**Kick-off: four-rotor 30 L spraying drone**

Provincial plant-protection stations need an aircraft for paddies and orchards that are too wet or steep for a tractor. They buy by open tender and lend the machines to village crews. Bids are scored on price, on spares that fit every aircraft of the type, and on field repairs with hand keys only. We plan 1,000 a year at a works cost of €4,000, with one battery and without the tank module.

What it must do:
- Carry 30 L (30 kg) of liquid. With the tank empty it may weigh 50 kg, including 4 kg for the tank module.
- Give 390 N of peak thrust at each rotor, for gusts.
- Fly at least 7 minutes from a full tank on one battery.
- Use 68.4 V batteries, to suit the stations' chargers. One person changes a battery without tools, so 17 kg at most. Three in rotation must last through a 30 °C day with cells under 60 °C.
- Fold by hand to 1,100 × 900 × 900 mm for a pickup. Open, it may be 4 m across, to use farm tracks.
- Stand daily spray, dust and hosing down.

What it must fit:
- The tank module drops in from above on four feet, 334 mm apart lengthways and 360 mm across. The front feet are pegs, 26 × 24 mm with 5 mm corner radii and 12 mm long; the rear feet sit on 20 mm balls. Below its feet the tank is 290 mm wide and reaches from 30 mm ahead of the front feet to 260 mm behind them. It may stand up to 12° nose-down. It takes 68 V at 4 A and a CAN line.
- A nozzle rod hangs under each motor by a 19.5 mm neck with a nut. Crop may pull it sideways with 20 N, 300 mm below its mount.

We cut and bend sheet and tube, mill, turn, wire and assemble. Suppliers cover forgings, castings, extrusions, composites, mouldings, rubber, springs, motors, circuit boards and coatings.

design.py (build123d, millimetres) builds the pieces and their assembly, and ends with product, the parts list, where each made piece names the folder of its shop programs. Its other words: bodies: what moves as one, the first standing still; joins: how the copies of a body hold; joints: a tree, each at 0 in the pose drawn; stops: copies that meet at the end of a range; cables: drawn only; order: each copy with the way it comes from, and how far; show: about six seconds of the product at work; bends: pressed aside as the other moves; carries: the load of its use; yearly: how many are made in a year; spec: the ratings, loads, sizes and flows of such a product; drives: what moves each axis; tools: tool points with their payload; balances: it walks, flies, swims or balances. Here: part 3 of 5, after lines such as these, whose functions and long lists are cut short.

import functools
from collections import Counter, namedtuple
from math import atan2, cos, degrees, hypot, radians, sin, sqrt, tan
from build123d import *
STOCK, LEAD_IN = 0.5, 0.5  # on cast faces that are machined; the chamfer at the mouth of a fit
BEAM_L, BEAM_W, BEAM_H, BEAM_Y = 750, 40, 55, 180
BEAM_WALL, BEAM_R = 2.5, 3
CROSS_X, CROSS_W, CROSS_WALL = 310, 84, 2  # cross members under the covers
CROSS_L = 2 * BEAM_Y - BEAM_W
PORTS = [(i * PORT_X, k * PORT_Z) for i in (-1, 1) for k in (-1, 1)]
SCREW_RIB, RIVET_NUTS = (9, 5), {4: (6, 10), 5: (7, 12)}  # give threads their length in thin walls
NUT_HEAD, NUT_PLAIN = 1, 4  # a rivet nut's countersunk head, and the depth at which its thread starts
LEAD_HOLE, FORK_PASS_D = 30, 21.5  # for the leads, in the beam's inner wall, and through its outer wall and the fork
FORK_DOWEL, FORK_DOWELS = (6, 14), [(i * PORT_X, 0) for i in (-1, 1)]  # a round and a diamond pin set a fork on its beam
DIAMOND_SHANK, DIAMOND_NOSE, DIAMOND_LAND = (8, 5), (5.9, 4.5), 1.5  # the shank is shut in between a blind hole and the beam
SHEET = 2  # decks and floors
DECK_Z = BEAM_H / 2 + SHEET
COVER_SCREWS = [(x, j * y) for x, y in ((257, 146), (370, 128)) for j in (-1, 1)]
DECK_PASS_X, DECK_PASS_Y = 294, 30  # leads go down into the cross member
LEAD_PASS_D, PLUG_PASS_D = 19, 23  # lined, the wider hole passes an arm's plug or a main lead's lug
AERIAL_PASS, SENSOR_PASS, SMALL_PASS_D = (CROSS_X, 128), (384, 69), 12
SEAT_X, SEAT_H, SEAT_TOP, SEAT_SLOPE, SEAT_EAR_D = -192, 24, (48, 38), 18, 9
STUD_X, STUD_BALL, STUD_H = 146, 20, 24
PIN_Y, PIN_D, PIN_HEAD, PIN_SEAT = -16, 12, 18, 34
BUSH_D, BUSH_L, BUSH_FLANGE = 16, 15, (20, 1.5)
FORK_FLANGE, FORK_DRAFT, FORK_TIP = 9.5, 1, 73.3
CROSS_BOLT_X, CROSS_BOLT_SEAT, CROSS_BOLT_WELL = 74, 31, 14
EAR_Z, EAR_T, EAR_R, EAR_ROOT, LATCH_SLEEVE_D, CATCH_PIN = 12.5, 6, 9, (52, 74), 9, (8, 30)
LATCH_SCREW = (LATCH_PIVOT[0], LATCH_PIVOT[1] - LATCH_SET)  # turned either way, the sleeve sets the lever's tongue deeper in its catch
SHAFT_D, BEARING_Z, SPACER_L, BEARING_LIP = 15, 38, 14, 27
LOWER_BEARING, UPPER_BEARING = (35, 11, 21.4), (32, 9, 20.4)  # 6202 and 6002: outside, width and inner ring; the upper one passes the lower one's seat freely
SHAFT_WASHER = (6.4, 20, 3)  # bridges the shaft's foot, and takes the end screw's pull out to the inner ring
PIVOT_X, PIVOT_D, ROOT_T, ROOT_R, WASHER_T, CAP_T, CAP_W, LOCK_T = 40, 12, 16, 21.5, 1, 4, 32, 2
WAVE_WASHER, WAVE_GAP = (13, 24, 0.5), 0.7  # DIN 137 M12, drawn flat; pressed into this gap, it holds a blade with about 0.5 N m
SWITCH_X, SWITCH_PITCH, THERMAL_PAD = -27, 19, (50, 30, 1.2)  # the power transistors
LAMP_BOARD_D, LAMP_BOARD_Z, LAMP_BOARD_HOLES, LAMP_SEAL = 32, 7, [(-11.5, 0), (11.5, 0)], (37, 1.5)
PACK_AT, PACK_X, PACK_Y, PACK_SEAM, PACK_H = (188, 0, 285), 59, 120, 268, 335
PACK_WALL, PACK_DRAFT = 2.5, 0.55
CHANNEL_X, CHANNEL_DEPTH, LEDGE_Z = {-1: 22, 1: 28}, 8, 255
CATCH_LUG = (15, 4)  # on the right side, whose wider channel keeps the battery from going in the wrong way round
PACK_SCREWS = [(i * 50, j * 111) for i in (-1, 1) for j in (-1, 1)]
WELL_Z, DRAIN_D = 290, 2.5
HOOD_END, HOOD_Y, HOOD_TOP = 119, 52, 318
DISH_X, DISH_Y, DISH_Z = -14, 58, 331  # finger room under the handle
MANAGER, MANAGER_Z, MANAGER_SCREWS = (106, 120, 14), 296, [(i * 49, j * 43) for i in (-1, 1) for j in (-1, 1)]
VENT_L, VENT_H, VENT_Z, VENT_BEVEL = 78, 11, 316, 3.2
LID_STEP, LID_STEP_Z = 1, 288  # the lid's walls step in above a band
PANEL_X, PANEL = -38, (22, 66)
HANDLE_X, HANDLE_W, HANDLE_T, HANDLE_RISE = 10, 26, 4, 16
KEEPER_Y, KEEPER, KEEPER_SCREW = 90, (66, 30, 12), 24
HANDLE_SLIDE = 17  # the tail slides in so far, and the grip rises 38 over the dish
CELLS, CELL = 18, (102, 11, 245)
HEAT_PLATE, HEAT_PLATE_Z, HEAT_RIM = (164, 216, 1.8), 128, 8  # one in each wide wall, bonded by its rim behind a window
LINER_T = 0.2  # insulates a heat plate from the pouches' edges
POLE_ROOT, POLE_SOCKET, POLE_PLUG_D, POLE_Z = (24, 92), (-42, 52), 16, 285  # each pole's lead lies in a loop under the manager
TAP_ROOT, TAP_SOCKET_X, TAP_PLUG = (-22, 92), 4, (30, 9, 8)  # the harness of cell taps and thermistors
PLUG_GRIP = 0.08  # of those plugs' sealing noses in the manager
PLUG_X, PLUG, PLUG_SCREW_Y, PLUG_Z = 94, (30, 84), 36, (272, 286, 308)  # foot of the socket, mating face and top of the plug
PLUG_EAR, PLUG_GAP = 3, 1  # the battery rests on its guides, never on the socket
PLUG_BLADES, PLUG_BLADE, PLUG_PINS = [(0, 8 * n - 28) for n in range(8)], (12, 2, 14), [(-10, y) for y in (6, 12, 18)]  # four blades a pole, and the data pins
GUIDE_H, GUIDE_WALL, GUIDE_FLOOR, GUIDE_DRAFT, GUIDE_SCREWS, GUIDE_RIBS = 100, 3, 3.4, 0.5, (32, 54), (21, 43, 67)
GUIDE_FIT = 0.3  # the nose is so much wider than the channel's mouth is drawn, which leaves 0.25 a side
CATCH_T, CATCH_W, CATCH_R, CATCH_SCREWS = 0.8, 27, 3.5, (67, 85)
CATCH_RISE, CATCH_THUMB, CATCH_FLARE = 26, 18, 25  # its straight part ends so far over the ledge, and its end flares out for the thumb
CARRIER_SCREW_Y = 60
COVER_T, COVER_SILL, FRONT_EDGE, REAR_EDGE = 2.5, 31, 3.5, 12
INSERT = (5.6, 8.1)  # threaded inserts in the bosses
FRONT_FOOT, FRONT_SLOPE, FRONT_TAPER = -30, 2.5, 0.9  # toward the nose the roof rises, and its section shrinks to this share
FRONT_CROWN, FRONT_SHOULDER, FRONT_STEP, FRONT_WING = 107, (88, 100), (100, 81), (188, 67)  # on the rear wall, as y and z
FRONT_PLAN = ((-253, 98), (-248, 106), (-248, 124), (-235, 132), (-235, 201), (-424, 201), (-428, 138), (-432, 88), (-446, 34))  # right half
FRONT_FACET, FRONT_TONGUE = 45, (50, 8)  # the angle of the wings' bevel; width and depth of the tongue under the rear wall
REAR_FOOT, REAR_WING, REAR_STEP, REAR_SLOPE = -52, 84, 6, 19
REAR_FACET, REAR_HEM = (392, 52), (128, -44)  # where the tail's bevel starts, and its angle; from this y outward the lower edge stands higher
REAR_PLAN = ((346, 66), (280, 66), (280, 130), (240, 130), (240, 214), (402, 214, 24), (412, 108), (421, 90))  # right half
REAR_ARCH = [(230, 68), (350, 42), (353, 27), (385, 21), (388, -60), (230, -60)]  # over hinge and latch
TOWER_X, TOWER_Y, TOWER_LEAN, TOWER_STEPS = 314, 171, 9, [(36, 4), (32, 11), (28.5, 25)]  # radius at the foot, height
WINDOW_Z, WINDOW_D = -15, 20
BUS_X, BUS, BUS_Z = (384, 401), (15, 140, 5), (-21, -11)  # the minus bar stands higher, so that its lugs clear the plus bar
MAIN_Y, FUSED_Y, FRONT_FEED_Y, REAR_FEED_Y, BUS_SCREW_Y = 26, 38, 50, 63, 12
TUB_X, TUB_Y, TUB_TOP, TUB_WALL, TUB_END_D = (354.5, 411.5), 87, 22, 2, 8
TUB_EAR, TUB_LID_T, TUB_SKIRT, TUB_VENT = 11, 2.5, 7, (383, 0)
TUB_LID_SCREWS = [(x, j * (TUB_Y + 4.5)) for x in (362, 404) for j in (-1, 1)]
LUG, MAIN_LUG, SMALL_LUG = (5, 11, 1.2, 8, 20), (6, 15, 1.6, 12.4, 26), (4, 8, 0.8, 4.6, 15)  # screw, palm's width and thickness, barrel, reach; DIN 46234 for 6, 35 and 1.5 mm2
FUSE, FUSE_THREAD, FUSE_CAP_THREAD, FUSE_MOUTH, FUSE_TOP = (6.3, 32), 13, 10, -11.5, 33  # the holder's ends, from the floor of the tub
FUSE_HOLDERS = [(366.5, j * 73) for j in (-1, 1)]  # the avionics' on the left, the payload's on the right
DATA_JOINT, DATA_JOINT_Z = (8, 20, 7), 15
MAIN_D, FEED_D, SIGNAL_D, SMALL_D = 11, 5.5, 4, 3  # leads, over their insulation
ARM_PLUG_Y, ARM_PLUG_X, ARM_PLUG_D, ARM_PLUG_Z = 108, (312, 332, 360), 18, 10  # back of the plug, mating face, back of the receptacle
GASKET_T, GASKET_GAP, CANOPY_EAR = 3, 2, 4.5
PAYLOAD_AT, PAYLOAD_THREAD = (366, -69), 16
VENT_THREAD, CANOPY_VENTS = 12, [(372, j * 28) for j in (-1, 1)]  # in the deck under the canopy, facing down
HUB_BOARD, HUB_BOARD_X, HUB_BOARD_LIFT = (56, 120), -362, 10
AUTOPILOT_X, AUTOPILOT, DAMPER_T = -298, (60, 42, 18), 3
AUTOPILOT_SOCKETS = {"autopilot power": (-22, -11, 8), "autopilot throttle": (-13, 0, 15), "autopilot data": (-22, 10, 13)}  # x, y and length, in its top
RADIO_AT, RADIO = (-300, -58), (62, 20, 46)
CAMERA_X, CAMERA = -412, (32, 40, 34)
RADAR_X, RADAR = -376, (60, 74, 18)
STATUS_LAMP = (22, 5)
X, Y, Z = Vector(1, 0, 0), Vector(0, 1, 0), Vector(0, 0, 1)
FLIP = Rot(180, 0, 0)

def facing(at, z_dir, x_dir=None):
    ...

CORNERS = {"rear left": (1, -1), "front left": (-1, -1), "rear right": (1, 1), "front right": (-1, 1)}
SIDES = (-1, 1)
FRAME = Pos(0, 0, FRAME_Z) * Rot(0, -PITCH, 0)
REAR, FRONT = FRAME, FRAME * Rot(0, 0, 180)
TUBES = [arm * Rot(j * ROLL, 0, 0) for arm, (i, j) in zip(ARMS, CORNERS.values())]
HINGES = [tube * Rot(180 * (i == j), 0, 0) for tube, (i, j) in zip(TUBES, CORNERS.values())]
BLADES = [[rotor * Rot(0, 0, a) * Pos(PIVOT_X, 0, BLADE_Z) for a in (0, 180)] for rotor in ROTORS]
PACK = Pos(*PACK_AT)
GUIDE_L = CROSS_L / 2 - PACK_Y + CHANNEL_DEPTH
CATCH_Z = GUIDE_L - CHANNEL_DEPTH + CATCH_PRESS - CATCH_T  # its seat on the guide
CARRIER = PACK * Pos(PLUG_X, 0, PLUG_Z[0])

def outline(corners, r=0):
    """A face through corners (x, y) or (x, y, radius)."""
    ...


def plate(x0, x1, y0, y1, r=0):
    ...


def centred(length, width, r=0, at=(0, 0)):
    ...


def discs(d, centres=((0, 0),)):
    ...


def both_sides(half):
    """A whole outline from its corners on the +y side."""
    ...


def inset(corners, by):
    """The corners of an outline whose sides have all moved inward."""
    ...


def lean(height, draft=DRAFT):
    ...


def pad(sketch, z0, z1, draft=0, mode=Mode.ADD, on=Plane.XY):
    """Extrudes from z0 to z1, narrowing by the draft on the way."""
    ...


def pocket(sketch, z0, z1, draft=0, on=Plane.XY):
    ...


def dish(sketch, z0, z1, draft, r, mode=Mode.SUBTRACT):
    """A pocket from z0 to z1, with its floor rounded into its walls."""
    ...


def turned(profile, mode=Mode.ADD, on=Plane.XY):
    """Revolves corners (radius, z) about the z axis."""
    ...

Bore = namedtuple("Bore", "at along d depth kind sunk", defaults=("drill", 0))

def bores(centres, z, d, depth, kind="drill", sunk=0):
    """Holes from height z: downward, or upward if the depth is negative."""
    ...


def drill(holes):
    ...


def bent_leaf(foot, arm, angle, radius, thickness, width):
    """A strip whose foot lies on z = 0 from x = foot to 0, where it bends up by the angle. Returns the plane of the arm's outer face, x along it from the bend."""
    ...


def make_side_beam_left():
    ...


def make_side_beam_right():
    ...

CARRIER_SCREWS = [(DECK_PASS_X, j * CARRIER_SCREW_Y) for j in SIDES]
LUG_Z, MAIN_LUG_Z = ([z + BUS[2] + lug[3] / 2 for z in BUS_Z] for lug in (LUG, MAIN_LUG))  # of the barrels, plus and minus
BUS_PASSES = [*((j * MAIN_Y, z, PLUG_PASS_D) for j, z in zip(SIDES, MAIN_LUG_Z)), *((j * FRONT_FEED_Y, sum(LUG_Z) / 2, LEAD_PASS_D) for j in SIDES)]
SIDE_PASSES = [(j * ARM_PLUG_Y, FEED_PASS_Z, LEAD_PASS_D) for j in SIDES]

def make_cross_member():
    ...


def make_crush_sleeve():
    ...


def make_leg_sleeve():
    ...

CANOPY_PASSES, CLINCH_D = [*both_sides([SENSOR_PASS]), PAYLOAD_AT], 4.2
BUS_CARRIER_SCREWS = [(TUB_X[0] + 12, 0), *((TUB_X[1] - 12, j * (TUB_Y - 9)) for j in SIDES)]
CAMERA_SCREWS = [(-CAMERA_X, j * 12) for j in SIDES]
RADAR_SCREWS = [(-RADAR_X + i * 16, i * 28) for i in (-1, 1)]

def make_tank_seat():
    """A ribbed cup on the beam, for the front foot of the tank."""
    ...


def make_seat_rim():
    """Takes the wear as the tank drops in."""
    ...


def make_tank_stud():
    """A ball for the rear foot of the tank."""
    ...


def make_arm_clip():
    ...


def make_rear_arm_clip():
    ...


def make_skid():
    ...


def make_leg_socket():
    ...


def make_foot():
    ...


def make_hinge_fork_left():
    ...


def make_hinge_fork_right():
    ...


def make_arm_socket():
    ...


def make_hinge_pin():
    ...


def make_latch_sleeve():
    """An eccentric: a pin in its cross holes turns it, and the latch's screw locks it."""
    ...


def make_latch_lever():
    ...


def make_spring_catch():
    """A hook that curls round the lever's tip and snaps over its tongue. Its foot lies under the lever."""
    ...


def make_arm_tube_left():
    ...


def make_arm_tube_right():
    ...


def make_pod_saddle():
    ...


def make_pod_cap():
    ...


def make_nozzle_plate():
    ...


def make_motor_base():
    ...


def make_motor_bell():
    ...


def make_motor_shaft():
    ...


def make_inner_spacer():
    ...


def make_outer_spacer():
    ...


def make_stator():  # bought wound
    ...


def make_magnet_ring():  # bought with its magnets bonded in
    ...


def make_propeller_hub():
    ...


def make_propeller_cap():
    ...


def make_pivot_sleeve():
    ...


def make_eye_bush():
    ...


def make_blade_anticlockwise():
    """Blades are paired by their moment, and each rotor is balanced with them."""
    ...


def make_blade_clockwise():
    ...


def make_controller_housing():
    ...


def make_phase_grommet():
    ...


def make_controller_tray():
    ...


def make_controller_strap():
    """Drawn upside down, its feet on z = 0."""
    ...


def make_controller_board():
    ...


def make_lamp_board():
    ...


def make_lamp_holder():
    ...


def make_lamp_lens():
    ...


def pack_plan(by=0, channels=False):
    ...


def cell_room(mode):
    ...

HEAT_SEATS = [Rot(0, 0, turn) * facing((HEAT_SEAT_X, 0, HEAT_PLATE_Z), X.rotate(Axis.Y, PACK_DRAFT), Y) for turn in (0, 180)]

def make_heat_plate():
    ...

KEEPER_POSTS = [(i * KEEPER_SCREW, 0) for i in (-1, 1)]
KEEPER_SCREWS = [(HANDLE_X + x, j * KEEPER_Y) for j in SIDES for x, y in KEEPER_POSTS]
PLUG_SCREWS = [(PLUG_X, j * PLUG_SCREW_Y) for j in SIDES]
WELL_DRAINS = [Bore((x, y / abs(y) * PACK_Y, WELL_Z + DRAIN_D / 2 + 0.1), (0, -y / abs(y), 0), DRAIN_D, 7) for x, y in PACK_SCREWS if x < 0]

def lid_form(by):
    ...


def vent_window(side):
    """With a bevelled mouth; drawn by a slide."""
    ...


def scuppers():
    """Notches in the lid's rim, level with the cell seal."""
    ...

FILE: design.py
def battery_lid_moulding():
    under = PACK_H - PACK_WALL
    with BuildPart() as lid:
        add(lid_form(0))
        with BuildPart(mode=Mode.SUBTRACT):
            add(lid_form(PACK_WALL))
            pocket(discs(16.5, PACK_SCREWS), PACK_H, WELL_Z - PACK_WALL, 1)  # wells for the screws
            pocket(discs(8, PACK_SCREWS), WELL_Z, PACK_SEAM, 1)
            pocket(discs(10.5, MANAGER_SCREWS[:2]), PACK_H, DISH_Z - PACK_WALL, 1)
        pocket(discs(9, PACK_SCREWS), PACK_H, WELL_Z, 1)
        for x, y in PACK_SCREWS[2:]:  # the rear wells are open at the corner
            pocket(Pos(x, y) * Rot(0, 0, 45 * y / abs(y)) * plate(0, 14, -4.2, 4.2), PACK_H, WELL_Z, 1)
        pocket(discs(3.5, PACK_SCREWS), WELL_Z, PACK_SEAM, 0.5)
        pocket(discs(6.5, MANAGER_SCREWS[:2]), PACK_H, DISH_Z, 1)
        pocket(discs(3.3, MANAGER_SCREWS), DISH_Z, DISH_Z - PACK_WALL)
        pad(centred(PANEL[0] + 5, PANEL[1] + 5, 4, (PANEL_X, 0)), PACK_H, PACK_H + 2, 10)  # bezel of the panel
        pocket(centred(PANEL[0] + 0.6, PANEL[1] + 0.6, 2, (PANEL_X, 0)), PACK_H + 2, PACK_H, 2)
        pocket(discs(6, [(PANEL_X, 0)]), PACK_H, under)
        pad(centred(24, 62, 3, (PLUG_X - 5, 0)), HOOD_TOP, HOOD_TOP + 1.5, 20)  # rating plate
        pad(discs(7, PLUG_SCREWS), HOOD_TOP - 2, PLUG_Z[2], 1)
        pocket(discs(2.4, PLUG_SCREWS), PLUG_Z[2], HOOD_TOP - 2, 0.5)
        pocket(discs(3.2, KEEPER_SCREWS), PACK_H, under)
        add([*(vent_window(j) for j in SIDES), *scuppers()], mode=Mode.SUBTRACT)
    return lid.part


def make_battery_lid():
    with BuildPart() as lid:
        add(battery_lid_moulding())
        drill(WELL_DRAINS)
    return lid.part


def make_battery_handle():
    """A strap with a ribbed grip. Its tail slides through the far keeper when it is pulled. Own axes: x along it, y up."""
    t, span, grip = HANDLE_T, KEEPER_Y - KEEPER[1] / 2 - 2, 44
    crown = lambda x: HANDLE_RISE * cos(radians(90 * x / span)) ** 2
    end = KEEPER_Y + KEEPER[1] / 2 + 0.5
    arch = [k * span / 8 for k in range(-8, 9)]
    top = [(x, t + crown(x)) for x in arch if x < -grip]
    for x in range(-grip, grip, 8):  # ribs of the grip
        top += [(x + 1, t + crown(x + 1) + 1.5), (x + 2, t + crown(x + 2) + 3.5), (x + 6, t + crown(x + 6) + 3.5), (x + 7, t + crown(x + 7) + 1.5)]
    top += [(x, t + crown(x)) for x in arch if x > grip]
    stop = KEEPER_Y - KEEPER[1] / 2 + 3.2  # a bead inside each keeper takes the pull, and a second one fixes the near end
    bead = lambda at: [(at, t), (at + 0.3, 2 * t + 0.5), (at + 4.5, 2 * t + 0.5), (at + 5.5, t)]
    top = [*bead(stop - 2 * KEEPER_Y), *((-x, y) for x, y in reversed(bead(stop))), *top, *bead(stop + HANDLE_SLIDE)]
    tail = [(end + 3, t), (end + 22, 13), (end + 24, 9.5), (end + 4, 0)]
    with BuildPart() as handle:
        pad(outline([(-end, 0), (-end, t), *top, *tail, *((x, crown(x)) for x in reversed(arch))]), 0, HANDLE_W / 2, 0.75)
        mirror(about=Plane.XY)
    return handle.part


KEEPER_TUNNEL = [(-HANDLE_W / 2 - 0.7, 0), (HANDLE_W / 2 + 0.7, 0), (HANDLE_W / 2 + 0.4, HANDLE_T + 0.3), (-HANDLE_W / 2 - 0.4, HANDLE_T + 0.3)]


def make_handle_keeper():
    length, width, height = KEEPER
    with BuildPart() as keeper:
        pad(centred(length, width, 6), 0, height, 8)
        dish(centred(length - 4.4, width - 4.4, 4), 0, height - 2.2, 8, 1.1)
        pad(discs(6.5, KEEPER_POSTS), height - 1, 0, 1)
        pocket(discs(2.4, KEEPER_POSTS), 0, height - 1, 0.5)
        pocket(outline(KEEPER_TUNNEL), -width, width, on=Plane.XZ)
        pocket(centred(HANDLE_W + 4, 7, 2), height, height - 2.2, 2)
    return keeper.part


def guide_body(channel):
    """Own axes: z out of the beam toward the battery, y down. Its nose grows downward, as the drafted channel does."""
    tip, flank = channel + GUIDE_FIT, GUIDE_L - CHANNEL_DEPTH
    nose = [(tip + 2 + lean(flank + 2, GUIDE_DRAFT + 0.1), -2), (tip + 2, flank), (tip, GUIDE_L, 1)]
    with BuildPart() as guide:
        pad(outline([*nose, *((-c[0], *c[1:]) for c in reversed(nose))]), 1, -GUIDE_H - 1, -PACK_DRAFT, on=Plane.XZ)
        pad(plate(-50, 50, -lean(flank, GUIDE_DRAFT), GUIDE_H), 0, GUIDE_L + 2, GUIDE_DRAFT, Mode.INTERSECT)
        for y0, y1 in zip((GUIDE_WALL - 1.7, *GUIDE_RIBS), (*GUIDE_RIBS, GUIDE_H - GUIDE_WALL + 1)):
            half = tip - 1.5 + lean(y0, PACK_DRAFT)
            dish(plate(-half, half, y0 + 1, y1 - 1, 2.5), GUIDE_L + 1.5, GUIDE_FLOOR, GUIDE_DRAFT, 1.5)
        pocket(discs(5.6, [(0, y) for y in GUIDE_SCREWS]), GUIDE_FLOOR, 0, 1)
    return guide.part


def make_battery_guide():
    return guide_body(CHANNEL_X[-1])


def make_catch_guide():  # the right guide, which carries the battery's catch
    half, posts = CATCH_W / 2 + 1, [(0, y) for y in CATCH_SCREWS]
    with BuildPart() as guide:
        add(guide_body(CHANNEL_X[1]))
        pocket(plate(-half, half, -2, GUIDE_H - GUIDE_WALL - 2), GUIDE_L + 2, CATCH_Z, 1)
        pocket(plate(-half + 0.3, half - 0.3, -2, GUIDE_RIBS[1] - 4), CATCH_Z + 1, CATCH_Z - 7, 1)  # room for the catch to bend
        pad(plate(-1.4, 1.4, CATCH_SCREWS[0], GUIDE_H - 2), 3, CATCH_Z, GUIDE_DRAFT)
        pad(discs(8.5, posts), 3, CATCH_Z, GUIDE_DRAFT)
        pocket(discs(2.8, posts), CATCH_Z, CATCH_Z - 14, 0.5)
        pocket(discs(5, posts), 0, CATCH_Z - 16.5, 1)
    return guide.part


def catch_openings():
    """From the bend's start toward the foot: a window for the case's lug, and two screw holes."""
    top = CATCH_RISE - (PACK_SEAM - LEDGE_Z) - 0.4
    return [plate(top, CATCH_RISE + 1, -CATCH_LUG[0] / 2 - 1, CATCH_LUG[0] / 2 + 1, 0.8), discs(3.7, [(CATCH_RISE + y, 0) for y in CATCH_SCREWS])]


CATCH_FOOT = CATCH_RISE + CATCH_SCREWS[-1] + 6


def make_battery_catch():
    """The lug pushes it aside on the way in, and then stands in its window; a thumb on the flared end frees the battery."""
    with BuildPart() as leaf:
        bent_leaf(CATCH_FOOT, CATCH_THUMB, CATCH_FLARE, CATCH_R, CATCH_T, CATCH_W)
        for opening in catch_openings():
            pocket(opening, 0, CATCH_T)
    return leaf.part


CARRIER_BASE = Plane(CARRIER.inverse() * FRAME * Pos(DECK_PASS_X, 0, DECK_Z))  # the top of the rear deck
CARRIER_EAR, CARRIER_PASS_D = 4, 21
CARRIER_HOLES = [Bore(tuple(CARRIER_BASE.from_local_coords((0, y, CARRIER_EAR))), tuple(-CARRIER_BASE.z_dir), 4.5, CARRIER_EAR + 1) for x, y in CARRIER_SCREWS]
SOCKET_FEET = [(i * 10, i * 12) for i in (-1, 1)]


def socket_carrier_moulding():
    """A wedge that sets the battery's socket level on the sloping deck."""
    with BuildPart() as carrier:
        pad(centred(PLUG[0] + 8, 2 * CARRIER_SCREW_Y + 14, 6), -22, 0, 1)
        pad(centred(200, 200), 0, CARRIER_EAR, mode=Mode.INTERSECT, on=CARRIER_BASE)
        pad(centred(PLUG[0] + 6, PLUG[1] + 8, 4), -22, 0, 1)
        pocket(centred(PLUG[0] + 1, PLUG[1] + 3, 2), -22, -2.5, 1)
        pad(discs(6.5, SOCKET_FEET), -1, -22, 0.6)
        split(bisect_by=CARRIER_BASE, keep=Keep.TOP)
        pocket(discs(2.4, SOCKET_FEET), 0, -9.5, 0.5)
        pocket(discs(CARRIER_PASS_D, [(0, j * DECK_PASS_Y) for j in SIDES]), 0, -2.5)
    return carrier.part


def make_socket_carrier():
    with BuildPart() as carrier:
        add(socket_carrier_moulding())
        drill(CARRIER_HOLES)
    return carrier.part


BUS_SCREWS = [(0, j * BUS_SCREW_Y) for j in SIDES]
BUS_TERMINALS, FUSED_TERMINALS = (-REAR_FEED_Y, -FRONT_FEED_Y, FRONT_FEED_Y, REAR_FEED_Y), (-FUSED_Y, FUSED_Y)
BUS_HOLES = [*(hole for lug, places in ((LUG, BUS_TERMINALS), (SMALL_LUG, FUSED_TERMINALS), (MAIN_LUG, [-MAIN_Y])) for hole in bores([(0, y) for y in places], BUS[2], lug[0], BUS[2] + 2, "tap")),
             *bores(BUS_SCREWS, BUS[2], 2.5, BUS[2] + 1)]


def make_bus_bar():
    with BuildPart() as bar:
        pad(centred(*BUS[:2]), 0, BUS[2])
        drill(BUS_HOLES)
    return bar.part


# In the frame's axes. The lugs of the rear arms point along the bars, the others at the cross member.
BARS = [Pos(x, 0, z) * Rot(0, 0, turn) for x, z, turn in zip(BUS_X, BUS_Z, (0, 180))]
LUGS = {(n, y): Pos(x, y, z + BUS[2]) * Rot(0, 0, -90 * y / REAR_FEED_Y * (abs(y) == REAR_FEED_Y)) for n, (x, z) in enumerate(zip(BUS_X, BUS_Z)) for y in BUS_TERMINALS}
MAIN_LUGS = [Pos(x, j * MAIN_Y, z + BUS[2]) for x, z, j in zip(BUS_X, BUS_Z, SIDES)]
SMALL_LUGS = {(n, y): Pos(x, y, z + BUS[2]) for n, (x, z) in enumerate(zip(BUS_X, BUS_Z)) for y in FUSED_TERMINALS}
TUB_FLOOR, TUB_LID_Z = TUB_WALL - BEAM_H / 2, TUB_TOP + GASKET_GAP
TUB_END_HOLES = [Bore((x, j * (TUB_Y - lean(TUB_TOP - z - TUB_END_D / 2 - 1, 1)), z), (0, -j, 0), TUB_END_D, TUB_WALL + 1) for j in SIDES for x, z in zip(BUS_X, LUG_Z)]
TUB_HOLES = [*(Bore((TUB_X[0], y, z), (1, 0, 0), d, TUB_WALL + 1.5) for y, z, d in BUS_PASSES), *TUB_END_HOLES, *bores(FUSE_HOLDERS, -BEAM_H / 2, FUSE_THREAD + 0.25, -TUB_WALL - 1)]


def tub_plan(by=0):
    return plate(TUB_X[0] + by, TUB_X[1] - by, by - TUB_Y, TUB_Y - by, max(1, 4 - by))


def tub_ears(width):
    return [outline([(x - width / 2, y / abs(y) * (TUB_Y - 1.5)), (x + width / 2, y / abs(y) * (TUB_Y - 1.5)), *((x + i * width / 2, y + y / abs(y) * width / 2, width / 2 - 0.5) for i in (1, -1))])
            for x, y in TUB_LID_SCREWS]


def bus_carrier_moulding():
    """A dry tub for the bars and the fuse holders. It goes into the frame without leads, and every lug is screwed on from above."""
    with BuildPart() as carrier:
        pad(tub_plan(), TUB_TOP, -BEAM_H / 2, 1)
        for ear in tub_ears(7):
            pad(ear, TUB_TOP, TUB_TOP - TUB_EAR, 1)
        dish(tub_plan(TUB_WALL), TUB_TOP, TUB_FLOOR, 1, TUB_WALL / 2)
        pocket(discs(2.4, TUB_LID_SCREWS), TUB_TOP, TUB_TOP - TUB_EAR + 1.5, 0.5)
        pad(discs(7, BUS_CARRIER_SCREWS), TUB_FLOOR, TUB_FLOOR + 8.5, 1)
        pocket(discs(2.4, BUS_CARRIER_SCREWS), -BEAM_H / 2, TUB_FLOOR + 6.5, 0.5)
        for x, z in zip(BUS_X, BUS_Z):
            posts = [(x, y) for _, y in BUS_SCREWS]
            pad(discs(6, posts), TUB_FLOOR, z, 1)
            pocket(discs(1.8, posts), z, z - 5.3, 0.5)
            for j in SIDES:  # they bear the bar while its terminals are tightened
                pad(centred(BUS[0] - 4, 2.2, at=(x, j * (FRONT_FEED_Y + REAR_FEED_Y) / 2)), TUB_FLOOR, z, 1)
    return carrier.part


def make_bus_carrier():
    with BuildPart() as carrier:
        add(bus_carrier_moulding())
        drill(TUB_HOLES)
    return carrier.part


def make_bus_lid():
    """Its feet stop on the tub's ears when the gasket is squeezed by a third; a skirt down each long side keeps it flat."""
    top, (x0, x1) = TUB_LID_Z + TUB_LID_T, TUB_X
    with BuildPart() as lid:
        pad(plate(x0 - 2.1, x1 + 2.1, -TUB_Y - 1, TUB_Y + 1, 4), TUB_LID_Z, top, 1)
        for ear in tub_ears(8.5):
            pad(ear, TUB_LID_Z, top, 1)
        for a, b in ((x0 - 2.1, x0 - 0.3), (x1 + 0.3, x1 + 2.1)):
            pad(plate(a, b, 4 - TUB_Y, TUB_Y - 4), TUB_LID_Z, TUB_LID_Z - TUB_SKIRT, 1)
        pad(discs(7, TUB_LID_SCREWS), TUB_LID_Z, TUB_TOP, 1)
        pocket(discs(3.4, TUB_LID_SCREWS), top, TUB_TOP, 0.5)
        pocket(discs(VENT_THREAD + 0.4, [TUB_VENT]), top, TUB_LID_Z, 1)
    return lid.part


def make_bus_gasket():
    with BuildPart() as gasket:
        pad(tub_plan() - tub_plan(4), TUB_LID_Z, TUB_LID_Z - GASKET_T)
    return gasket.part


# ---------------------------------------------------------------- Covers

def rounded(points, r, by):
    """Corners with the radii that they have when moved inward by so much."""
    sense = sum(a[0] * b[1] - a[1] * b[0] for a, b in zip(points, points[1:] + points[:1]))
    convex = lambda a, b, c: ((b[0] - a[0]) * (c[1] - b[1]) - (b[1] - a[1]) * (c[0] - b[0])) * sense > 0
    points = inset(points, by)
    return [(*b[:2], (*b, r)[2] - by if convex(a, b, c) else r * 0.5 + by) for a, b, c in zip(points[-1:] + points[:-1], points, points[1:] + points[:1])]


def roof_section(roof, edge, by):
    far = [(-c[0], *c[1:]) for c in reversed(roof) if c[0]]
    return rounded([(-330, -260), (330, -260), *roof, *far], edge + 6, by)


def cover_form(plan, foot, roof, edge, by):
    """Drafted walls under a roof, all edges rounded; by is how far inside the skin."""
    with BuildPart(mode=Mode.PRIVATE) as form:
        pad(outline(rounded(both_sides(plan), edge + 6, by)), foot, 135, 1)
        add(roof, mode=Mode.INTERSECT)
        walls = [f for f in form.faces() if abs(f.normal_at().Z) < 0.1]
        edges = Counter(e for wall in walls for e in wall.edges())
        fillet([e for e, n in edges.items() if n == 1 and e.center().Z > foot + 1], edge - by)
    return form.part


def cover_room(screws, depths, form):
    """The inside of a cover, less the bosses that stand on the deck."""
    with BuildPart(mode=Mode.PRIVATE) as room:
        add(form)
        pocket(discs(INSERT[0] + 3.6, screws), DECK_Z, 120, -0.5)
        for screw, depth in zip(screws, depths):
            pad(discs(INSERT[0], [screw]), DECK_Z, DECK_Z + depth, 0.5)
    return room.part


FRONT_ROOF_PLANE = Plane(Pos(FRONT_PLAN[0][0], 0, 0) * Rot(0, FRONT_SLOPE, 0) * Plane.YZ.location)
CAMERA_Z = -BEAM_H / 2 + CAMERA[2] / 2
CAMERA_HOLE = [Bore((FRONT_PLAN[-1][0], 0, CAMERA_Z), (1, 0, 0), 24, 6)]


def front_roof(by):
    """A low, crowned hump that drops in a crisp step to each wing, and tapers toward the nose; the wings fall gently and end in a bevel."""
    (shoulder, high), (step, low), (edge, level), ends = FRONT_SHOULDER, FRONT_STEP, FRONT_WING, (-220, 60)
    fall, rise, length = (low - level) / (edge - step), FRONT_CROWN - high, FRONT_PLAN[0][0] - FRONT_PLAN[5][0]
    ridge = (0, FRONT_CROWN + 0.75 * rise, 0.375 * shoulder ** 2 / rise)
    section = roof_section(((330, low - (330 - step) * fall), FRONT_STEP, (*FRONT_SHOULDER, FRONT_EDGE + 3), ridge), FRONT_EDGE, by)
    share = lambda x: 1 + (1 - FRONT_TAPER) * x / length
    at = lambda x: [(y * share(x), FRONT_CROWN - by + (z - FRONT_CROWN + by) * share(x)) for y, z, r in section]
    with BuildPart(mode=Mode.PRIVATE) as roof:
        loft([FRONT_ROOF_PLANE.offset(x) * outline(at(x)) for x in ends], ruled=True)
        for corner, (y, z, r) in list(zip(at(sum(ends) / 2), section))[3:-1]:
            fillet(roof.edges().sort_by_distance(FRONT_ROOF_PLANE.from_local_coords((*corner, sum(ends) / 2)))[0], r)
        facets = [(edge + run, level - run * tan(radians(FRONT_FACET))) for run in (-100, 100)]
        pad(outline(inset([(-edge - 100, -260), (edge + 100, -260), *facets[::-1], *((-y, z) for y, z in facets)], by)), *ends, mode=Mode.INTERSECT, on=FRONT_ROOF_PLANE)
        fillet([roof.edges().sort_by_distance(FRONT_ROOF_PLANE.from_local_coords((j * (edge - by / 2), level - by, sum(ends) / 2)))[0] for j in SIDES], FRONT_EDGE + 3 - by)
    return roof.part


def front_cutouts():
    """The cover stands clear of the beams."""
    inner = CROSS_L / 2 - 2
    return [pad(outline([(j * (inner - 3), FRONT_FOOT - 1), (j * inner, COVER_SILL), (j * 220, COVER_SILL), (j * 224, FRONT_FOOT - 1)]), -480, -220, mode=Mode.PRIVATE, on=Plane.YZ) for j in SIDES]


def front_cover_moulding():
    skin, room = (cover_form(FRONT_PLAN, FRONT_FOOT, front_roof(by), FRONT_EDGE, by) for by in (0, COVER_T))
    (width, depth), wall = FRONT_TONGUE, FRONT_PLAN[0][0]
    with BuildPart() as tongue:
        pad(plate(wall - COVER_T, wall, -width, width), FRONT_FOOT, FRONT_FOOT - depth, 1)
        pad(outline([(j * (width / 2 - k * depth), FRONT_FOOT - k * depth) for j, k in ((-1, 0), (-1, 1), (1, 1), (1, 0))]), wall - 5, wall + 5, mode=Mode.INTERSECT, on=Plane.YZ)
    with BuildPart() as cover:
        add(skin)
        add(cover_room([(-x, y) for x, y in COVER_SCREWS], (40, 40, 47, 47), room), mode=Mode.SUBTRACT)
        add(front_cutouts(), mode=Mode.SUBTRACT)
        add(tongue.part)
    return cover.part


def make_front_cover():
    with BuildPart() as cover:
        add(front_cover_moulding())
        drill(CAMERA_HOLE)
    return cover.part


REAR_ROOF = ((330, -38), (186, 0), (112, 2), (94, REAR_STEP + 2))
REAR_ROOF_PLANE = Plane(Pos(290, 0, REAR_WING) * Rot(0, REAR_SLOPE, 0) * Plane.YZ.location)
REAR_FACET_PLANE = Plane(Pos(REAR_FACET[0], 0, REAR_WING - (REAR_FACET[0] - 290) * tan(radians(REAR_SLOPE))) * Rot(0, REAR_FACET[1], 0) * Plane.YZ.location)
TOWERS = [Plane(Pos(TOWER_X, j * TOWER_Y, REAR_WING - (TOWER_X - 290) * tan(radians(REAR_SLOPE))) * Rot(0, TOWER_LEAN, 0)) for j in SIDES]
WINDOW_X = REAR_PLAN[-1][0] - lean(WINDOW_Z - REAR_FOOT, 1)
WINDOW_HOLE = [Bore((WINDOW_X + 1, 0, WINDOW_Z), (-1, 0, 0), WINDOW_D, 6)]


def tower_profile(by):
    """The stepped housing of a satellite antenna."""
    corners, foot = [(0, -12 - by)], -12
    for r, top in TOWER_STEPS:
        corners += [(r - by - lean(foot + 12, TOWER_LEAN + 2), foot - by), (r - by - lean(top + 12, TOWER_LEAN + 2), top - by, 3.2 - by)]
        foot = top
    return corners + [(0, foot - by)]


def rear_cutouts():
    """The cover stands clear of deck, hinges and latches, and its tail is notched."""
    low, side, (hem_y, hem_z) = REAR_FOOT - 1, BEAM_Y + 19, REAR_HEM
    with BuildPart(mode=Mode.PRIVATE) as arch:
        pad(outline(REAR_ARCH), -side + 9, -230, on=Plane.XZ)
        pad(outline([(side - 8, low), (side + 1, 80), (230, 80), (233, low)]), 200, 420, mode=Mode.INTERSECT, on=Plane.YZ)
    return [pad(outline([(230, COVER_SILL), (357, COVER_SILL), (360, low), (227, low)]), -side - 3, side + 3, mode=Mode.PRIVATE, on=Plane.XZ),
            pad(outline(both_sides([(low, 84), (low + 19, 66)])), -440, -400, mode=Mode.PRIVATE, on=Plane((0, 0, 0), x_dir=(0, 0, 1), z_dir=(-1, 0, 0))),
            *(pad(outline([(j * (hem_y - 9), low), (j * hem_y, hem_z), (j * 225, hem_z), (j * 226, low)]), 350, 440, mode=Mode.PRIVATE, on=Plane.YZ) for j in SIDES),
            arch.part, mirror(arch.part, Plane.XZ, mode=Mode.PRIVATE)]


def rear_cover_moulding():
    def form(by):
        roof, bevel = (pad(outline(roof_section(REAR_ROOF, REAR_EDGE, by)), -260, 260, mode=Mode.PRIVATE, on=plane) for plane in (REAR_ROOF_PLANE, REAR_FACET_PLANE))
        with BuildPart(mode=Mode.PRIVATE) as solid:
            add(cover_form(REAR_PLAN, REAR_FOOT, roof, REAR_EDGE, by))
            add(bevel, mode=Mode.INTERSECT)  # the roof's steps run on down it
            for tower in TOWERS:
                turned(tower_profile(by), on=tower)
        return solid.part
    with BuildPart() as cover:
        add(form(0))
        add(cover_room(COVER_SCREWS, (63, 63, 25, 25), form(COVER_T)), mode=Mode.SUBTRACT)
        add(rear_cutouts(), mode=Mode.SUBTRACT)
    return cover.part


def make_rear_cover():
    with BuildPart() as cover:
        add(rear_cover_moulding())
        drill(WINDOW_HOLE)
    return cover.part


# ---------------------------------------------------------------- Bought parts

def hex_socket(across, top, depth):
    with BuildSketch(mode=Mode.PRIVATE) as key:
        RegularPolygon(across / 2, 6, major_radius=False)
    pocket(key.sketch, top, top - depth)


def shank(d, length):
    return [(0, -length), (0.38 * d, -length), (d / 2, 0.12 * d - length), (d / 2, 0)]


def cap_screw(d, length):
    head, key = {3: (5.5, 2.5), 4: (7, 3), 5: (8.5, 4), 6: (10, 5)}[d]
    with BuildPart() as screw:
        turned([*shank(d, length), (head / 2, 0), (head / 2, 0.9 * d), (head / 2 - 0.08 * d, d), (0, d)])
        hex_socket(key, d, 0.55 * d)
    return screw.part


def button_screw(d, length):
    head, key = {3: (5.7, 2), 4: (7.6, 2.5), 5: (9.5, 3), 6: (10.5, 4), 8: (14, 5)}[d]
    with BuildPart() as screw:
        turned([*shank(d, length), (head / 2, 0), (head / 2, 0.14 * d), (0.4 * head, 0.38 * d), (0.32 * d + 0.3, 0.55 * d), (0, 0.55 * d)])
        hex_socket(key, 0.55 * d, 0.33 * d)
    return screw.part


def tapping_screw(d, length):
    with BuildPart() as screw:
        turned([(0, -length), (0.1 * d, -length), (d / 2, 0.8 * d - length), (d / 2, 0), (0.95 * d, 0), (0.95 * d, 0.45 * d), (0.62 * d, 0.83 * d), (0, 0.83 * d)])
        lobes = [(0.36 * d * cos(radians(a)), 0.36 * d * sin(radians(a))) for a in range(0, 360, 60)]
        for key in (discs(0.7 * d), discs(0.24 * d, lobes)):  # a six-lobe socket
            pocket(key, 0.83 * d, 0.4 * d)
    return screw.part


def rivet(d, grip):
    with BuildPart() as pin:
        turned([(0, -grip - 0.6 * d), (0.57 * d, -grip - 0.43 * d), (0.87 * d, -grip), (d / 2, -grip), (d / 2, 0), (0.87 * d, 0), (0.57 * d, 0.43 * d), (0, 0.6 * d)])
    return pin.part


def rivet_nut(d):
    """Its head lies flush on z = 0; drawn without its bulge."""
    r, length = RIVET_NUTS[d][0] / 2, RIVET_NUTS[d][1]
    with BuildPart() as nut:
        turned([(d / 2 + 0.3, 0), (r + NUT_HEAD, 0), (r, NUT_HEAD), (r, length), (d / 2, length), (d / 2, NUT_PLAIN), (d / 2 + 0.3, NUT_PLAIN)])
    return nut.part


def make_clinch_nut():
    with BuildPart() as nut:
        turned([(1.5, -2), (3.2, -2), (3.2, 0), (CLINCH_D / 2, 0), (CLINCH_D / 2, 1.4), (1.5, 1.4)])
    return nut.part


def ring(bore, outside, length):
    with BuildPart() as washer:
        pad(discs(outside), 0, length)
        pocket(discs(bore), 0, length)
    return washer.part


def dowel(d, length):
    with BuildPart() as pin:
        turned([(0, 0), (0.4 * d, 0), (d / 2, 0.1 * d), (d / 2, length - 0.1 * d), (0.4 * d, length), (0, length)])
    return pin.part


def make_diamond_pin():
    """Its nose bears on two lands across the line to the round pin, so that the pitch of the holes may scatter."""
    (d, shank), (nose, length), land = DIAMOND_SHANK, DIAMOND_NOSE, DIAMOND_LAND / 2
    r, tight = nose / 2, d / 2 + 0.01
    with BuildPart() as pin:
        turned([(0, -length), (r - LEAD_IN, -length), (r, LEAD_IN - length), (r, 0), (tight, 0), (tight, shank - LEAD_IN), (tight - LEAD_IN, shank), (0, shank)])
        for i in SIDES:
            pocket(outline([(i * x, y) for x, y in both_sides([(0.75 * r, 0), (land, sqrt(r * r - land * land)), (land, d), (d, d)])[1:]]), 0, -length)
    return pin.part


def lock_nut():
    """M5, with a nylon insert."""
    with BuildPart() as nut:
        with BuildSketch():
            RegularPolygon(4, 6, major_radius=False)
        extrude(amount=4.7)
        turned([(0, 4.7), (3.75, 4.7), (3.75, 5.6), (3.2, 6.2), (0, 6.2)])
        pocket(discs(5), 0, 6.2)
    return nut.part


def make_hinge_bush():
    with BuildPart() as sleeve:
        turned([(PIN_D / 2 + 0.02, BUSH_FLANGE[1]), (BUSH_FLANGE[0] / 2, BUSH_FLANGE[1]), (BUSH_FLANGE[0] / 2, 0), (BUSH_D / 2, 0), (BUSH_D / 2, 0.5 - BUSH_L), (BUSH_D / 2 - 0.5, -BUSH_L), (PIN_D / 2 + 0.02, -BUSH_L)])
    return sleeve.part


def make_cover_insert():
    with BuildPart() as insert:
        pad(discs(INSERT[0]), 0, INSERT[1], 0.5)
        pocket(discs(4), 0, INSERT[1])
    return insert.part


def grommet(hole, length, lip=False):
    """A lining for a cable's hole, with its flange on z = 0. A lip at its far end keeps it in when a plug is drawn through."""
    r = hole / 2
    end = [(r + 0.2, -length), (r + 1.1, -length), (r - 0.4, -length - 1.5), (r - 1.2, -length - 0.7)] if lip else [(r + 0.2, -length), (r - 1.2, -length)]
    with BuildPart() as lining:
        turned([(r - 1.2, 1.5), (r + 1.1, 1.5), (r + 1.1, 0), (r + 0.2, 0), *end])
    return lining.part


def make_beam_plug():
    with BuildPart() as plug:
        pad(centred(BEAM_H, BEAM_W, BEAM_R), 0, 2)
        pad(centred(BEAM_H - 2 * BEAM_WALL, BEAM_W - 2 * BEAM_WALL, 1), 0, -10)
        pocket(centred(BEAM_H - 9, BEAM_W - 9), 0, -10)
    return plug.part


def make_lamp_seal():
    with BuildPart() as seal:
        Torus(sum(LAMP_SEAL) / 2, LAMP_SEAL[1] / 2)
    return seal.part


def block(length, width, height, r=0):
    with BuildPart() as unit:
        pad(centred(length, width, r), 0, height)
    return unit.part


@functools.cache
def make_cell_block():
    cell = pad(centred(CELL[0], CELL[1] - 0.5, 3), 0, CELL[2], mode=Mode.PRIVATE)
    with BuildPart() as cells:
        pad(centred(CELL[0] - 4, CELLS * CELL[1] - 1), 0, CELL[2] - 3)
        with GridLocations(0, CELL[1], 1, CELLS):
            add(cell)
        for i in (-1, 1):  # tabs, welded in series
            pad(centred(24, CELLS * CELL[1] - 8, at=(i * 22, 0)), CELL[2], CELL[2] + 6)
    return cells.part


TAB_TOP = PACK_WALL + CELL[2] + 6
POLE_SOCKETS = [(j * POLE_SOCKET[0], j * POLE_SOCKET[1]) for j in SIDES]
TAP_SOCKET = facing((TAP_SOCKET_X, MANAGER[1] / 2, MANAGER[2] / 2), Y, X)  # in the manager's axes


def cell_lead_ways():
    """Where the leads of the poles and the taps rise from the tabs."""
    x, y = POLE_ROOT
    for j in SIDES:
        pocket(centred(MAIN_D + 0.2, MAIN_D + 6.2, MAIN_D / 2, (j * x, j * (y - 3))), TAB_TOP, PACK_SEAM)
    pocket(discs(SIGNAL_D + 0.6, [TAP_ROOT]), TAB_TOP, PACK_SEAM)


def make_plate_liner():
    with BuildPart() as film:
        pad(centred(*HEAT_PLATE[:2]), -HEAT_PLATE[2], -HEAT_PLATE[2] - LINER_T)
    return film.part


@functools.cache
def make_cell_filler():
    """Between the cells' edges and the rear heat plate; the front one is the same, turned round."""
    with BuildPart() as filler:
        pad(centred(*HEAT_PLATE[:2]), -HEAT_PLATE[2] - LINER_T, -HEAT_PLATE[2] - 8, on=Plane(HEAT_SEATS[0]))
        add(Pos(0, 0, PACK_WALL) * make_cell_block(), mode=Mode.SUBTRACT)
    return filler.part


def make_cell_potting():
    """Foamed in at the ends and corners of the cells and over their tabs: it holds them, and gives as they swell."""
    with BuildPart() as foam:
        cell_room(Mode.ADD)
        for seat in HEAT_SEATS:
            pocket(centred(*HEAT_PLATE[:2]), 1, -HEAT_PLATE[2] - 8, on=Plane(seat))
        add(Pos(0, 0, PACK_WALL) * make_cell_block(), mode=Mode.SUBTRACT)
        cell_lead_ways()
    return foam.part


def make_cell_seal():
    """Resin, poured over the foam up to the case's rim. It bonds to the case and to the leads' jackets, and leaves no tray for water."""
    with BuildPart() as resin:
        pad(pack_plan(PACK_WALL), PACK_SEAM, LEDGE_Z + PACK_WALL, PACK_DRAFT)
        pocket(discs(7, PACK_SCREWS), LEDGE_Z + 1, PACK_SEAM, PACK_DRAFT)
        cell_lead_ways()
    return resin.part


def make_battery_manager():
    """It hangs from the lid on four pillars, with its fins between the vents. The cells plug into its underside and its right end."""
    top = DISH_Z - PACK_WALL - MANAGER_Z
    with BuildPart() as module:
        pad(centred(*MANAGER[:2], 3), 0, MANAGER[2])
        with GridLocations(10, 0, 6, 1):
            Box(2, MANAGER[1] - 10, top - 5, align=(Align.CENTER, Align.CENTER, Align.MIN))
        pad(discs(7, MANAGER_SCREWS), MANAGER[2], top)
        pocket(discs(3, MANAGER_SCREWS), top, top - 8)
        drill(bores(POLE_SOCKETS, 0, POLE_PLUG_D - 4, -11, sunk=LEAD_IN))
        pocket(centred(TAP_PLUG[0] - 3, TAP_PLUG[1] - 3, 1), 0, -7, on=Plane(TAP_SOCKET))
    return module.part


def make_pole_plug():
    """An angled plug that no finger enters. Own axes: z into the manager, origin on its underside; the lead leaves toward -y."""
    r, nose, drop = POLE_PLUG_D / 2, (POLE_PLUG_D - 4 + PLUG_GRIP) / 2, MANAGER_Z - POLE_Z
    with BuildPart() as plug:
        turned([(0, -drop - r), (r, -drop - r, 2), (r, 0), (nose, 0), (nose, 10), (nose - 0.5, 10.5), (0, 10.5)])
        pad(discs(MAIN_D + 3, [(0, -drop)]), 0, r + 6, on=Plane.XZ)
    return plug.part

def make_tap_plug():
    with BuildPart() as plug:
        pad(centred(*TAP_PLUG[:2], 2), 0, TAP_PLUG[2])
        pad(centred(TAP_PLUG[0] - 3 + PLUG_GRIP, TAP_PLUG[1] - 3 + PLUG_GRIP, 1), 0, -6.5)
    return plug.part


def make_battery_plug():
    """The live half: its contacts lie deep in slots that no finger enters."""
    with BuildPart() as plug:
        pad(centred(*PLUG, 4), PLUG_Z[1], PLUG_Z[2])
        for at in PLUG_BLADES:
            pocket(centred(PLUG_BLADE[0] + 0.4, PLUG_BLADE[1] + 0.2, at=at), PLUG_Z[1], PLUG_Z[1] + PLUG_BLADE[2])
        pocket(discs(2.2, PLUG_PINS), PLUG_Z[1], PLUG_Z[1] + PLUG_BLADE[2])
        pocket(discs(3.2, [(0, y) for x, y in PLUG_SCREWS]), PLUG_Z[1], PLUG_Z[2])
        pocket(discs(6.5, [(0, y) for x, y in PLUG_SCREWS]), PLUG_Z[1], PLUG_Z[2] - PLUG_EAR)
    return plug.part


def make_battery_socket():
    height = PLUG_Z[1] - PLUG_Z[0] - PLUG_GAP
    with BuildPart() as socket:
        pad(centred(*PLUG, 4), 0, height)
        for at in PLUG_BLADES:
            pad(centred(*PLUG_BLADE[:2], at=at), height, height + PLUG_BLADE[2])
        pad(discs(2, PLUG_PINS), height, height + PLUG_BLADE[2] - 4)  # these meet last and part first: the manager switches on only through them
        pocket(discs(3.2, SOCKET_FEET), 0, height)
        pocket(discs(6, SOCKET_FEET), PLUG_EAR, height)
    return socket.part


def cable_lug(screw, width, thickness, barrel, reach):
    """A ring whose barrel points toward -x."""
    with BuildPart() as lug:
        pad(plate(-reach + 2, width / 2, -width / 2, width / 2, width / 2 - 1), 0, thickness)
        pad(discs(barrel - 0.1, [(0, barrel / 2)]), -reach, -width / 2 - 2.5, on=Plane.YZ)
        pocket(discs(screw + 0.4), 0, thickness)
    return lug.part


FUSE_FOOT = FUSE_MOUTH - 2  # of the cartridge, in its cap


def make_fuse_holder():
    """Its sealing flange stands on z = 0, inside the tub; its nut and its cap are under the rear floor."""
    r, bore, tip = FUSE_THREAD / 2, FUSE[0] / 2 + 0.1, FUSE_FOOT + FUSE[1]
    with BuildPart() as holder:
        turned([(FUSE_CAP_THREAD / 2, FUSE_MOUTH), (r - 0.5, FUSE_MOUTH), (r, FUSE_MOUTH + 0.5), (r, 0), (r + 2, 0), (r + 2, 2.5), (r, 2.5), (r, FUSE_TOP - 6), (2.5, FUSE_TOP - 5), (2.5, FUSE_TOP), (0, FUSE_TOP),
                (0, tip), (bore, tip), (bore, FUSE_MOUTH + 8), (FUSE_CAP_THREAD / 2, FUSE_MOUTH + 8)])
    return holder.part


def make_fuse_cap():
    r, bore = FUSE_CAP_THREAD / 2, FUSE[0] / 2 + 0.1
    with BuildPart() as cap:
        turned([(0, FUSE_MOUTH - 7), (r + 2, FUSE_MOUTH - 7, 1), (r + 2, FUSE_MOUTH), (r, FUSE_MOUTH), (r, FUSE_MOUTH + 7), (bore, FUSE_MOUTH + 7), (bore, FUSE_FOOT), (0, FUSE_FOOT)])
    return cap.part


def make_membrane_vent():
    """Its head seals on z = 0, and its thread points to -z. The membrane lies under the head's cap, over four side ports."""
    r = VENT_THREAD / 2
    with BuildPart() as vent:
        turned([(r - 2.5, -7), (r - 0.5, -7), (r, -6.5), (r, 0), (r + 2.5, 0), (r + 2.5, 7, 1.5), (0, 7), (0, 5.5), (r - 2.5, 5.5)])
        drill([Bore(tuple(out * (r + 2.5) + Z * 4), tuple(-out), 2, r) for out in (X, Y, -X, -Y)])
    return vent.part


def make_arm_plug():
    """Keyed, and drawn into its receptacle by a threaded sleeve. It passes the holes in deck and fork. Own axes: z toward the receptacle, origin on the mating face."""
    r, length = ARM_PLUG_D / 2, ARM_PLUG_X[1] - ARM_PLUG_X[0]
    with BuildPart() as plug:
        turned([(0, -length), (r - 1, -length), (r - 1, -10), (r, -10), (r, 0), (7, 0), (7, 9.5), (6.5, 10), (0, 10)])
    return plug.part


def make_arm_receptacle():
    length = ARM_PLUG_X[2] - ARM_PLUG_X[1]
    with BuildPart() as receptacle:
        pad(discs(ARM_PLUG_D), 0, length)
        pad(plate(-ARM_PLUG_Z, -ARM_PLUG_D / 2 + 2, -9, 9), 2, length)  # its foot
        drill(bores([(0, 0)], 0, 14, -11, sunk=LEAD_IN))
    return receptacle.part


def make_payload_socket():
    """For the tank module's pumps and sensors. It hangs under the front floor, with its cap on."""
    r = PAYLOAD_THREAD / 2
    with BuildPart() as socket:
        turned([(0, -18), (r + 1, -18), (r + 2, -17), (r + 2, -5), (r, -5), (r, -3), (r + 3, -3), (r + 3, 0), (r, 0), (r, 9.5), (r - 0.5, 10), (0, 10)])
    return socket.part


def panel_nut(thread):
    with BuildPart() as nut:
        with BuildSketch():
            RegularPolygon(thread / 2 + 1.5, 6, major_radius=False)
            Circle(thread / 2, mode=Mode.SUBTRACT)
        extrude(amount=4)
    return nut.part


def cased_unit(size):
    with BuildPart(mode=Mode.PRIVATE) as unit:
        pad(centred(*size[:2], 4), 0, size[2])
        chamfer(unit.edges().group_by(Axis.Z)[-1], 1.5)
    return unit.part


def make_flight_controller():
    """Its keyed sockets face up, so that its leads arch clear of the hub board and leave the damping pad free."""
    with BuildPart() as unit:
        add(cased_unit(AUTOPILOT))
        for x, y, length in AUTOPILOT_SOCKETS.values():
            pocket(centred(5, length, at=(x, y)), AUTOPILOT[2], AUTOPILOT[2] - 5)
    return unit.part


def make_radio():
    with BuildPart() as unit:
        add(cased_unit(RADIO))
        pocket(centred(8, 5, at=(0, RADIO[2] / 2)), -RADIO[0] / 2, 5 - RADIO[0] / 2, on=Plane.YZ)
    return unit.part


def make_camera():
    with BuildPart() as camera:
        pad(centred(*CAMERA[:2], 3), 0, CAMERA[2])
        pad(discs(20, [(0, CAMERA[2] / 2)]), CAMERA[0] / 2, CAMERA[0] / 2 + 13, on=Plane.YZ)
        pocket(discs(3, [(0, y) for x, y in CAMERA_SCREWS]), 0, 8)
    return camera.part


def make_radar():
    with BuildPart() as radar:
        pad(centred(*RADAR[:2], 8), 0, -RADAR[2], 6)
        pocket(discs(3, [(x + RADAR_X, y) for x, y in RADAR_SCREWS]), 0, -8)
    return radar.part


def make_antenna():
    with BuildPart() as antenna:
        turned([(0, 0), (7, 0), (7, 3), (3, 4), (3, 42), (12, 46), (11, 64, 3), (0, 64)])
    return antenna.part


def make_status_lamp():
    """It stays on the bus carrier and shines through a window, so that the rear cover has no lead."""
    r, height = STATUS_LAMP[0] / 2, STATUS_LAMP[1]
    with BuildPart() as lamp:
        turned([(0, 0), (r, 0), (r, height - 1), (r - 2, height), (0, height)])
    return lamp.part


def make_lamp_window():
    with BuildPart() as window:
        turned([(0, 0.5), (WINDOW_D / 2 - 2, 0.5), (WINDOW_D / 2 - 0.05, -0.5), (WINDOW_D / 2 - 0.05, -2.8), (WINDOW_D / 2 + 3, -2.8), (WINDOW_D / 2 + 3, -3.8), (0, -3.8)])
    return window.part


def make_battery_panel():
    with BuildPart() as panel:
        pad(centred(*PANEL, 2), 0, 1.5)
        pad(centred(14, 14, 3, (0, -22)), 1.5, 3)  # power button
    return panel.part


# ---------------------------------------------------------------- Assembly

def at_each(places, centres, z, turn=Location()):
    return [place * Pos(x, y, z) * turn for place in places for x, y in centres]


ORIGIN = [(0, 0)]
ENDS = [REAR, FRONT]
BEAMS = [FRAME * Pos(0, j * BEAM_Y, 0) for j in SIDES]
FRAME_BOLTS = [FRAME * facing((i * CROSS_X + x, j * (BEAM_Y + BEAM_W / 2), z), Y * j) for i, j in CORNERS.values() for x, z in PORTS]
FORK_SEATS = [FRAME * facing((i * CROSS_X, j * (BEAM_Y + BEAM_W / 2), 0), Y * j, X * i) for i, j in CORNERS.values()]
CROSS_BOLTS = [tube * Pos(CROSS_BOLT_X, 0) for tube in TUBES]
LATCH_SCREWS = [hinge * Pos(*LATCH_SCREW) * Rot(180 * (i == j), 0, 0) for hinge, (i, j) in zip(HINGES, CORNERS.values())]
SEATS = [beam * Pos(SEAT_X, 0, BEAM_H / 2) for beam in BEAMS]
STUDS = [beam * Pos(STUD_X, 0, BEAM_H / 2) for beam in BEAMS]
ALL_BLADES = [blade for pair in BLADES for blade in pair]
KEEPERS = [PACK * Pos(HANDLE_X, j * KEEPER_Y, PACK_H) * Rot(0, 0, 180 * (j < 0)) for j in SIDES]
FLOOR_Z = -BEAM_H / 2 - SHEET
ARM_PLUGS = [FRAME * facing((i * ARM_PLUG_X[1], j * ARM_PLUG_Y, DECK_Z + ARM_PLUG_Z), X * i, Z) for i, j in CORNERS.values()]
WALL_PASSES = [end * facing((CROSS_X + CROSS_W / 2, y, z), X) for end in ENDS for y, z, d in SIDE_PASSES]
TUB_PASSES = [REAR * facing((TUB_X[0] + TUB_WALL + lean(TUB_TOP - z + d / 2 + 1, 1), y, z), X) for y, z, d in BUS_PASSES]  # each lines both the tub's wall and the cross member's
TUB_ENDS = [REAR * facing(hole.at, -Vector(hole.along)) for hole in TUB_END_HOLES]
FUSE_PLACES = [REAR * Pos(x, y, TUB_FLOOR) for x, y in FUSE_HOLDERS]
STATUS_PLACE = facing((TUB_X[1] - lean(TUB_TOP - WINDOW_Z, 1), 0, WINDOW_Z), X.rotate(Axis.Y, 1))
DATA_PLACE = facing((TUB_X[0] + TUB_WALL + lean(TUB_TOP - DATA_JOINT_Z, 1), 0, DATA_JOINT_Z), X.rotate(Axis.Y, -1), Z.rotate(Axis.Y, -1))
HUB_BOARD_PLACE = FRAME * Pos(HUB_BOARD_X, 0, DECK_Z + HUB_BOARD_LIFT)
VENT_PLACES = [PACK * Pos(0, j * (PACK_Y - lean(VENT_Z - PACK_SEAM, 1) - LID_STEP - 1), VENT_Z) * Rot(j * 91, 0, 0) for j in SIDES]

if __name__ == "__main__":
    beam_left, beam_right, cross_member, crush_sleeve, beam_plug = make_side_beam_left(), make_side_beam_right(), make_cross_member(), make_crush_sleeve(), make_beam_plug()
    fork_left, fork_right, arm_socket, rear_clip, seat_rim = make_hinge_fork_left(), make_hinge_fork_right(), make_arm_socket(), make_rear_arm_clip(), make_seat_rim()
    hinge_pin, hinge_bush, lever, latch_sleeve, leaf = make_hinge_pin(), make_hinge_bush(), make_latch_lever(), make_latch_sleeve(), make_spring_catch()
    tube_left, tube_right, skid, leg_socket, foot, clip = make_arm_tube_left(), make_arm_tube_right(), make_skid(), make_leg_socket(), make_foot(), make_arm_clip()
    seat, stud, bar, arm_plug, receptacle, clinch_nut = make_tank_seat(), make_tank_stud(), make_bus_bar(), make_arm_plug(), make_arm_receptacle(), make_clinch_nut()
    saddle, pod_cap, nozzle_plate, base, bell, shaft = make_pod_saddle(), make_pod_cap(), make_nozzle_plate(), make_motor_base(), make_motor_bell(), make_motor_shaft()
    stator, magnets, inner_spacer, outer_spacer = make_stator(), make_magnet_ring(), make_inner_spacer(), make_outer_spacer()
    hub, hub_cap, pivot_sleeve, blade_a, blade_c = make_propeller_hub(), make_propeller_cap(), make_pivot_sleeve(), make_blade_anticlockwise(), make_blade_clockwise()
    housing, tray, strap, esc_board = make_controller_housing(), make_controller_tray(), make_controller_strap(), make_controller_board()
    holder, lens, lamp_board, lamp_seal, keeper, antenna = make_lamp_holder(), make_lamp_lens(), make_lamp_board(), make_lamp_seal(), make_handle_keeper(), make_antenna()
    (lower_inner, lower_outer), (upper_inner, upper_outer) = ((ring(SHAFT_D, race, width), ring(race + 0.6, outside, width)) for outside, width, race in (LOWER_BEARING, UPPER_BEARING))
    end_washer, blade_washer, wave_washer = ring(6.4, 18, 1.6), ring(PIVOT_D + 0.3, 30, WASHER_T), ring(*WAVE_WASHER)
    fork_dowel, diamond_pin, nut, shaft_washer = dowel(*FORK_DOWEL), make_diamond_pin(), lock_nut(), ring(*SHAFT_WASHER)
    catch_pin, leg_pin, post, insert = dowel(*CATCH_PIN), ring(3, 5, 30), ring(3, 6, HUB_BOARD_LIFT), make_cover_insert()
    lug, main_lug, thermal_pad, screen = cable_lug(*LUG), cable_lug(*MAIN_LUG), block(*THERMAL_PAD), block(VENT_L - 0.2, VENT_H - 0.2, 1.5, 2)
    leg_sleeve, phase_grommet, lock_washer = make_leg_sleeve(), make_phase_grommet(), ring(8.7, 13.5, LOCK_T)
    fork_grommet, beam_grommet = grommet(FORK_PASS_D, FORK_FLANGE + BEAM_WALL), grommet(LEAD_HOLE, BEAM_WALL + 1)
    deck_grommet, small_grommet = grommet(LEAD_PASS_D, SHEET + CROSS_WALL), grommet(SMALL_PASS_D, SHEET + CROSS_WALL)
    plug_grommet, end_grommet = grommet(PLUG_PASS_D, SHEET + SCREW_RIB[1] + 0.5, lip=True), grommet(TUB_END_D, TUB_WALL + 0.2)
    main_grommet, feed_grommet = (grommet(d, TUB_X[0] + TUB_WALL + 1 - CROSS_X - CROSS_W / 2 + CROSS_WALL) for d in (PLUG_PASS_D, LEAD_PASS_D))
    small_lug, fuse_holder, fuse_cap, fuse_nut, fuse = cable_lug(*SMALL_LUG), make_fuse_holder(), make_fuse_cap(), panel_nut(FUSE_THREAD), dowel(*FUSE)
    vent, vent_nut, eye_bush, heat_plate, pole_plug = make_membrane_vent(), panel_nut(VENT_THREAD), make_eye_bush(), make_heat_plate(), make_pole_plug()
    cap, button, tapping, set_rivet, set_nut = (functools.cache(kind) for kind in (cap_screw, button_screw, tapping_screw, rivet, rivet_nut))

    assembly = Compound(children=[
        BEAMS[0] * beam_left,  # Side beam left-1
        BEAMS[1] * beam_right,  # Side beam right-1
        *[end * Pos(CROSS_X, 0, 0) * cross_member for end in ENDS],  # Cross member
        *[bolt * FLIP * crush_sleeve for bolt in FRAME_BOLTS],  # Crush sleeve
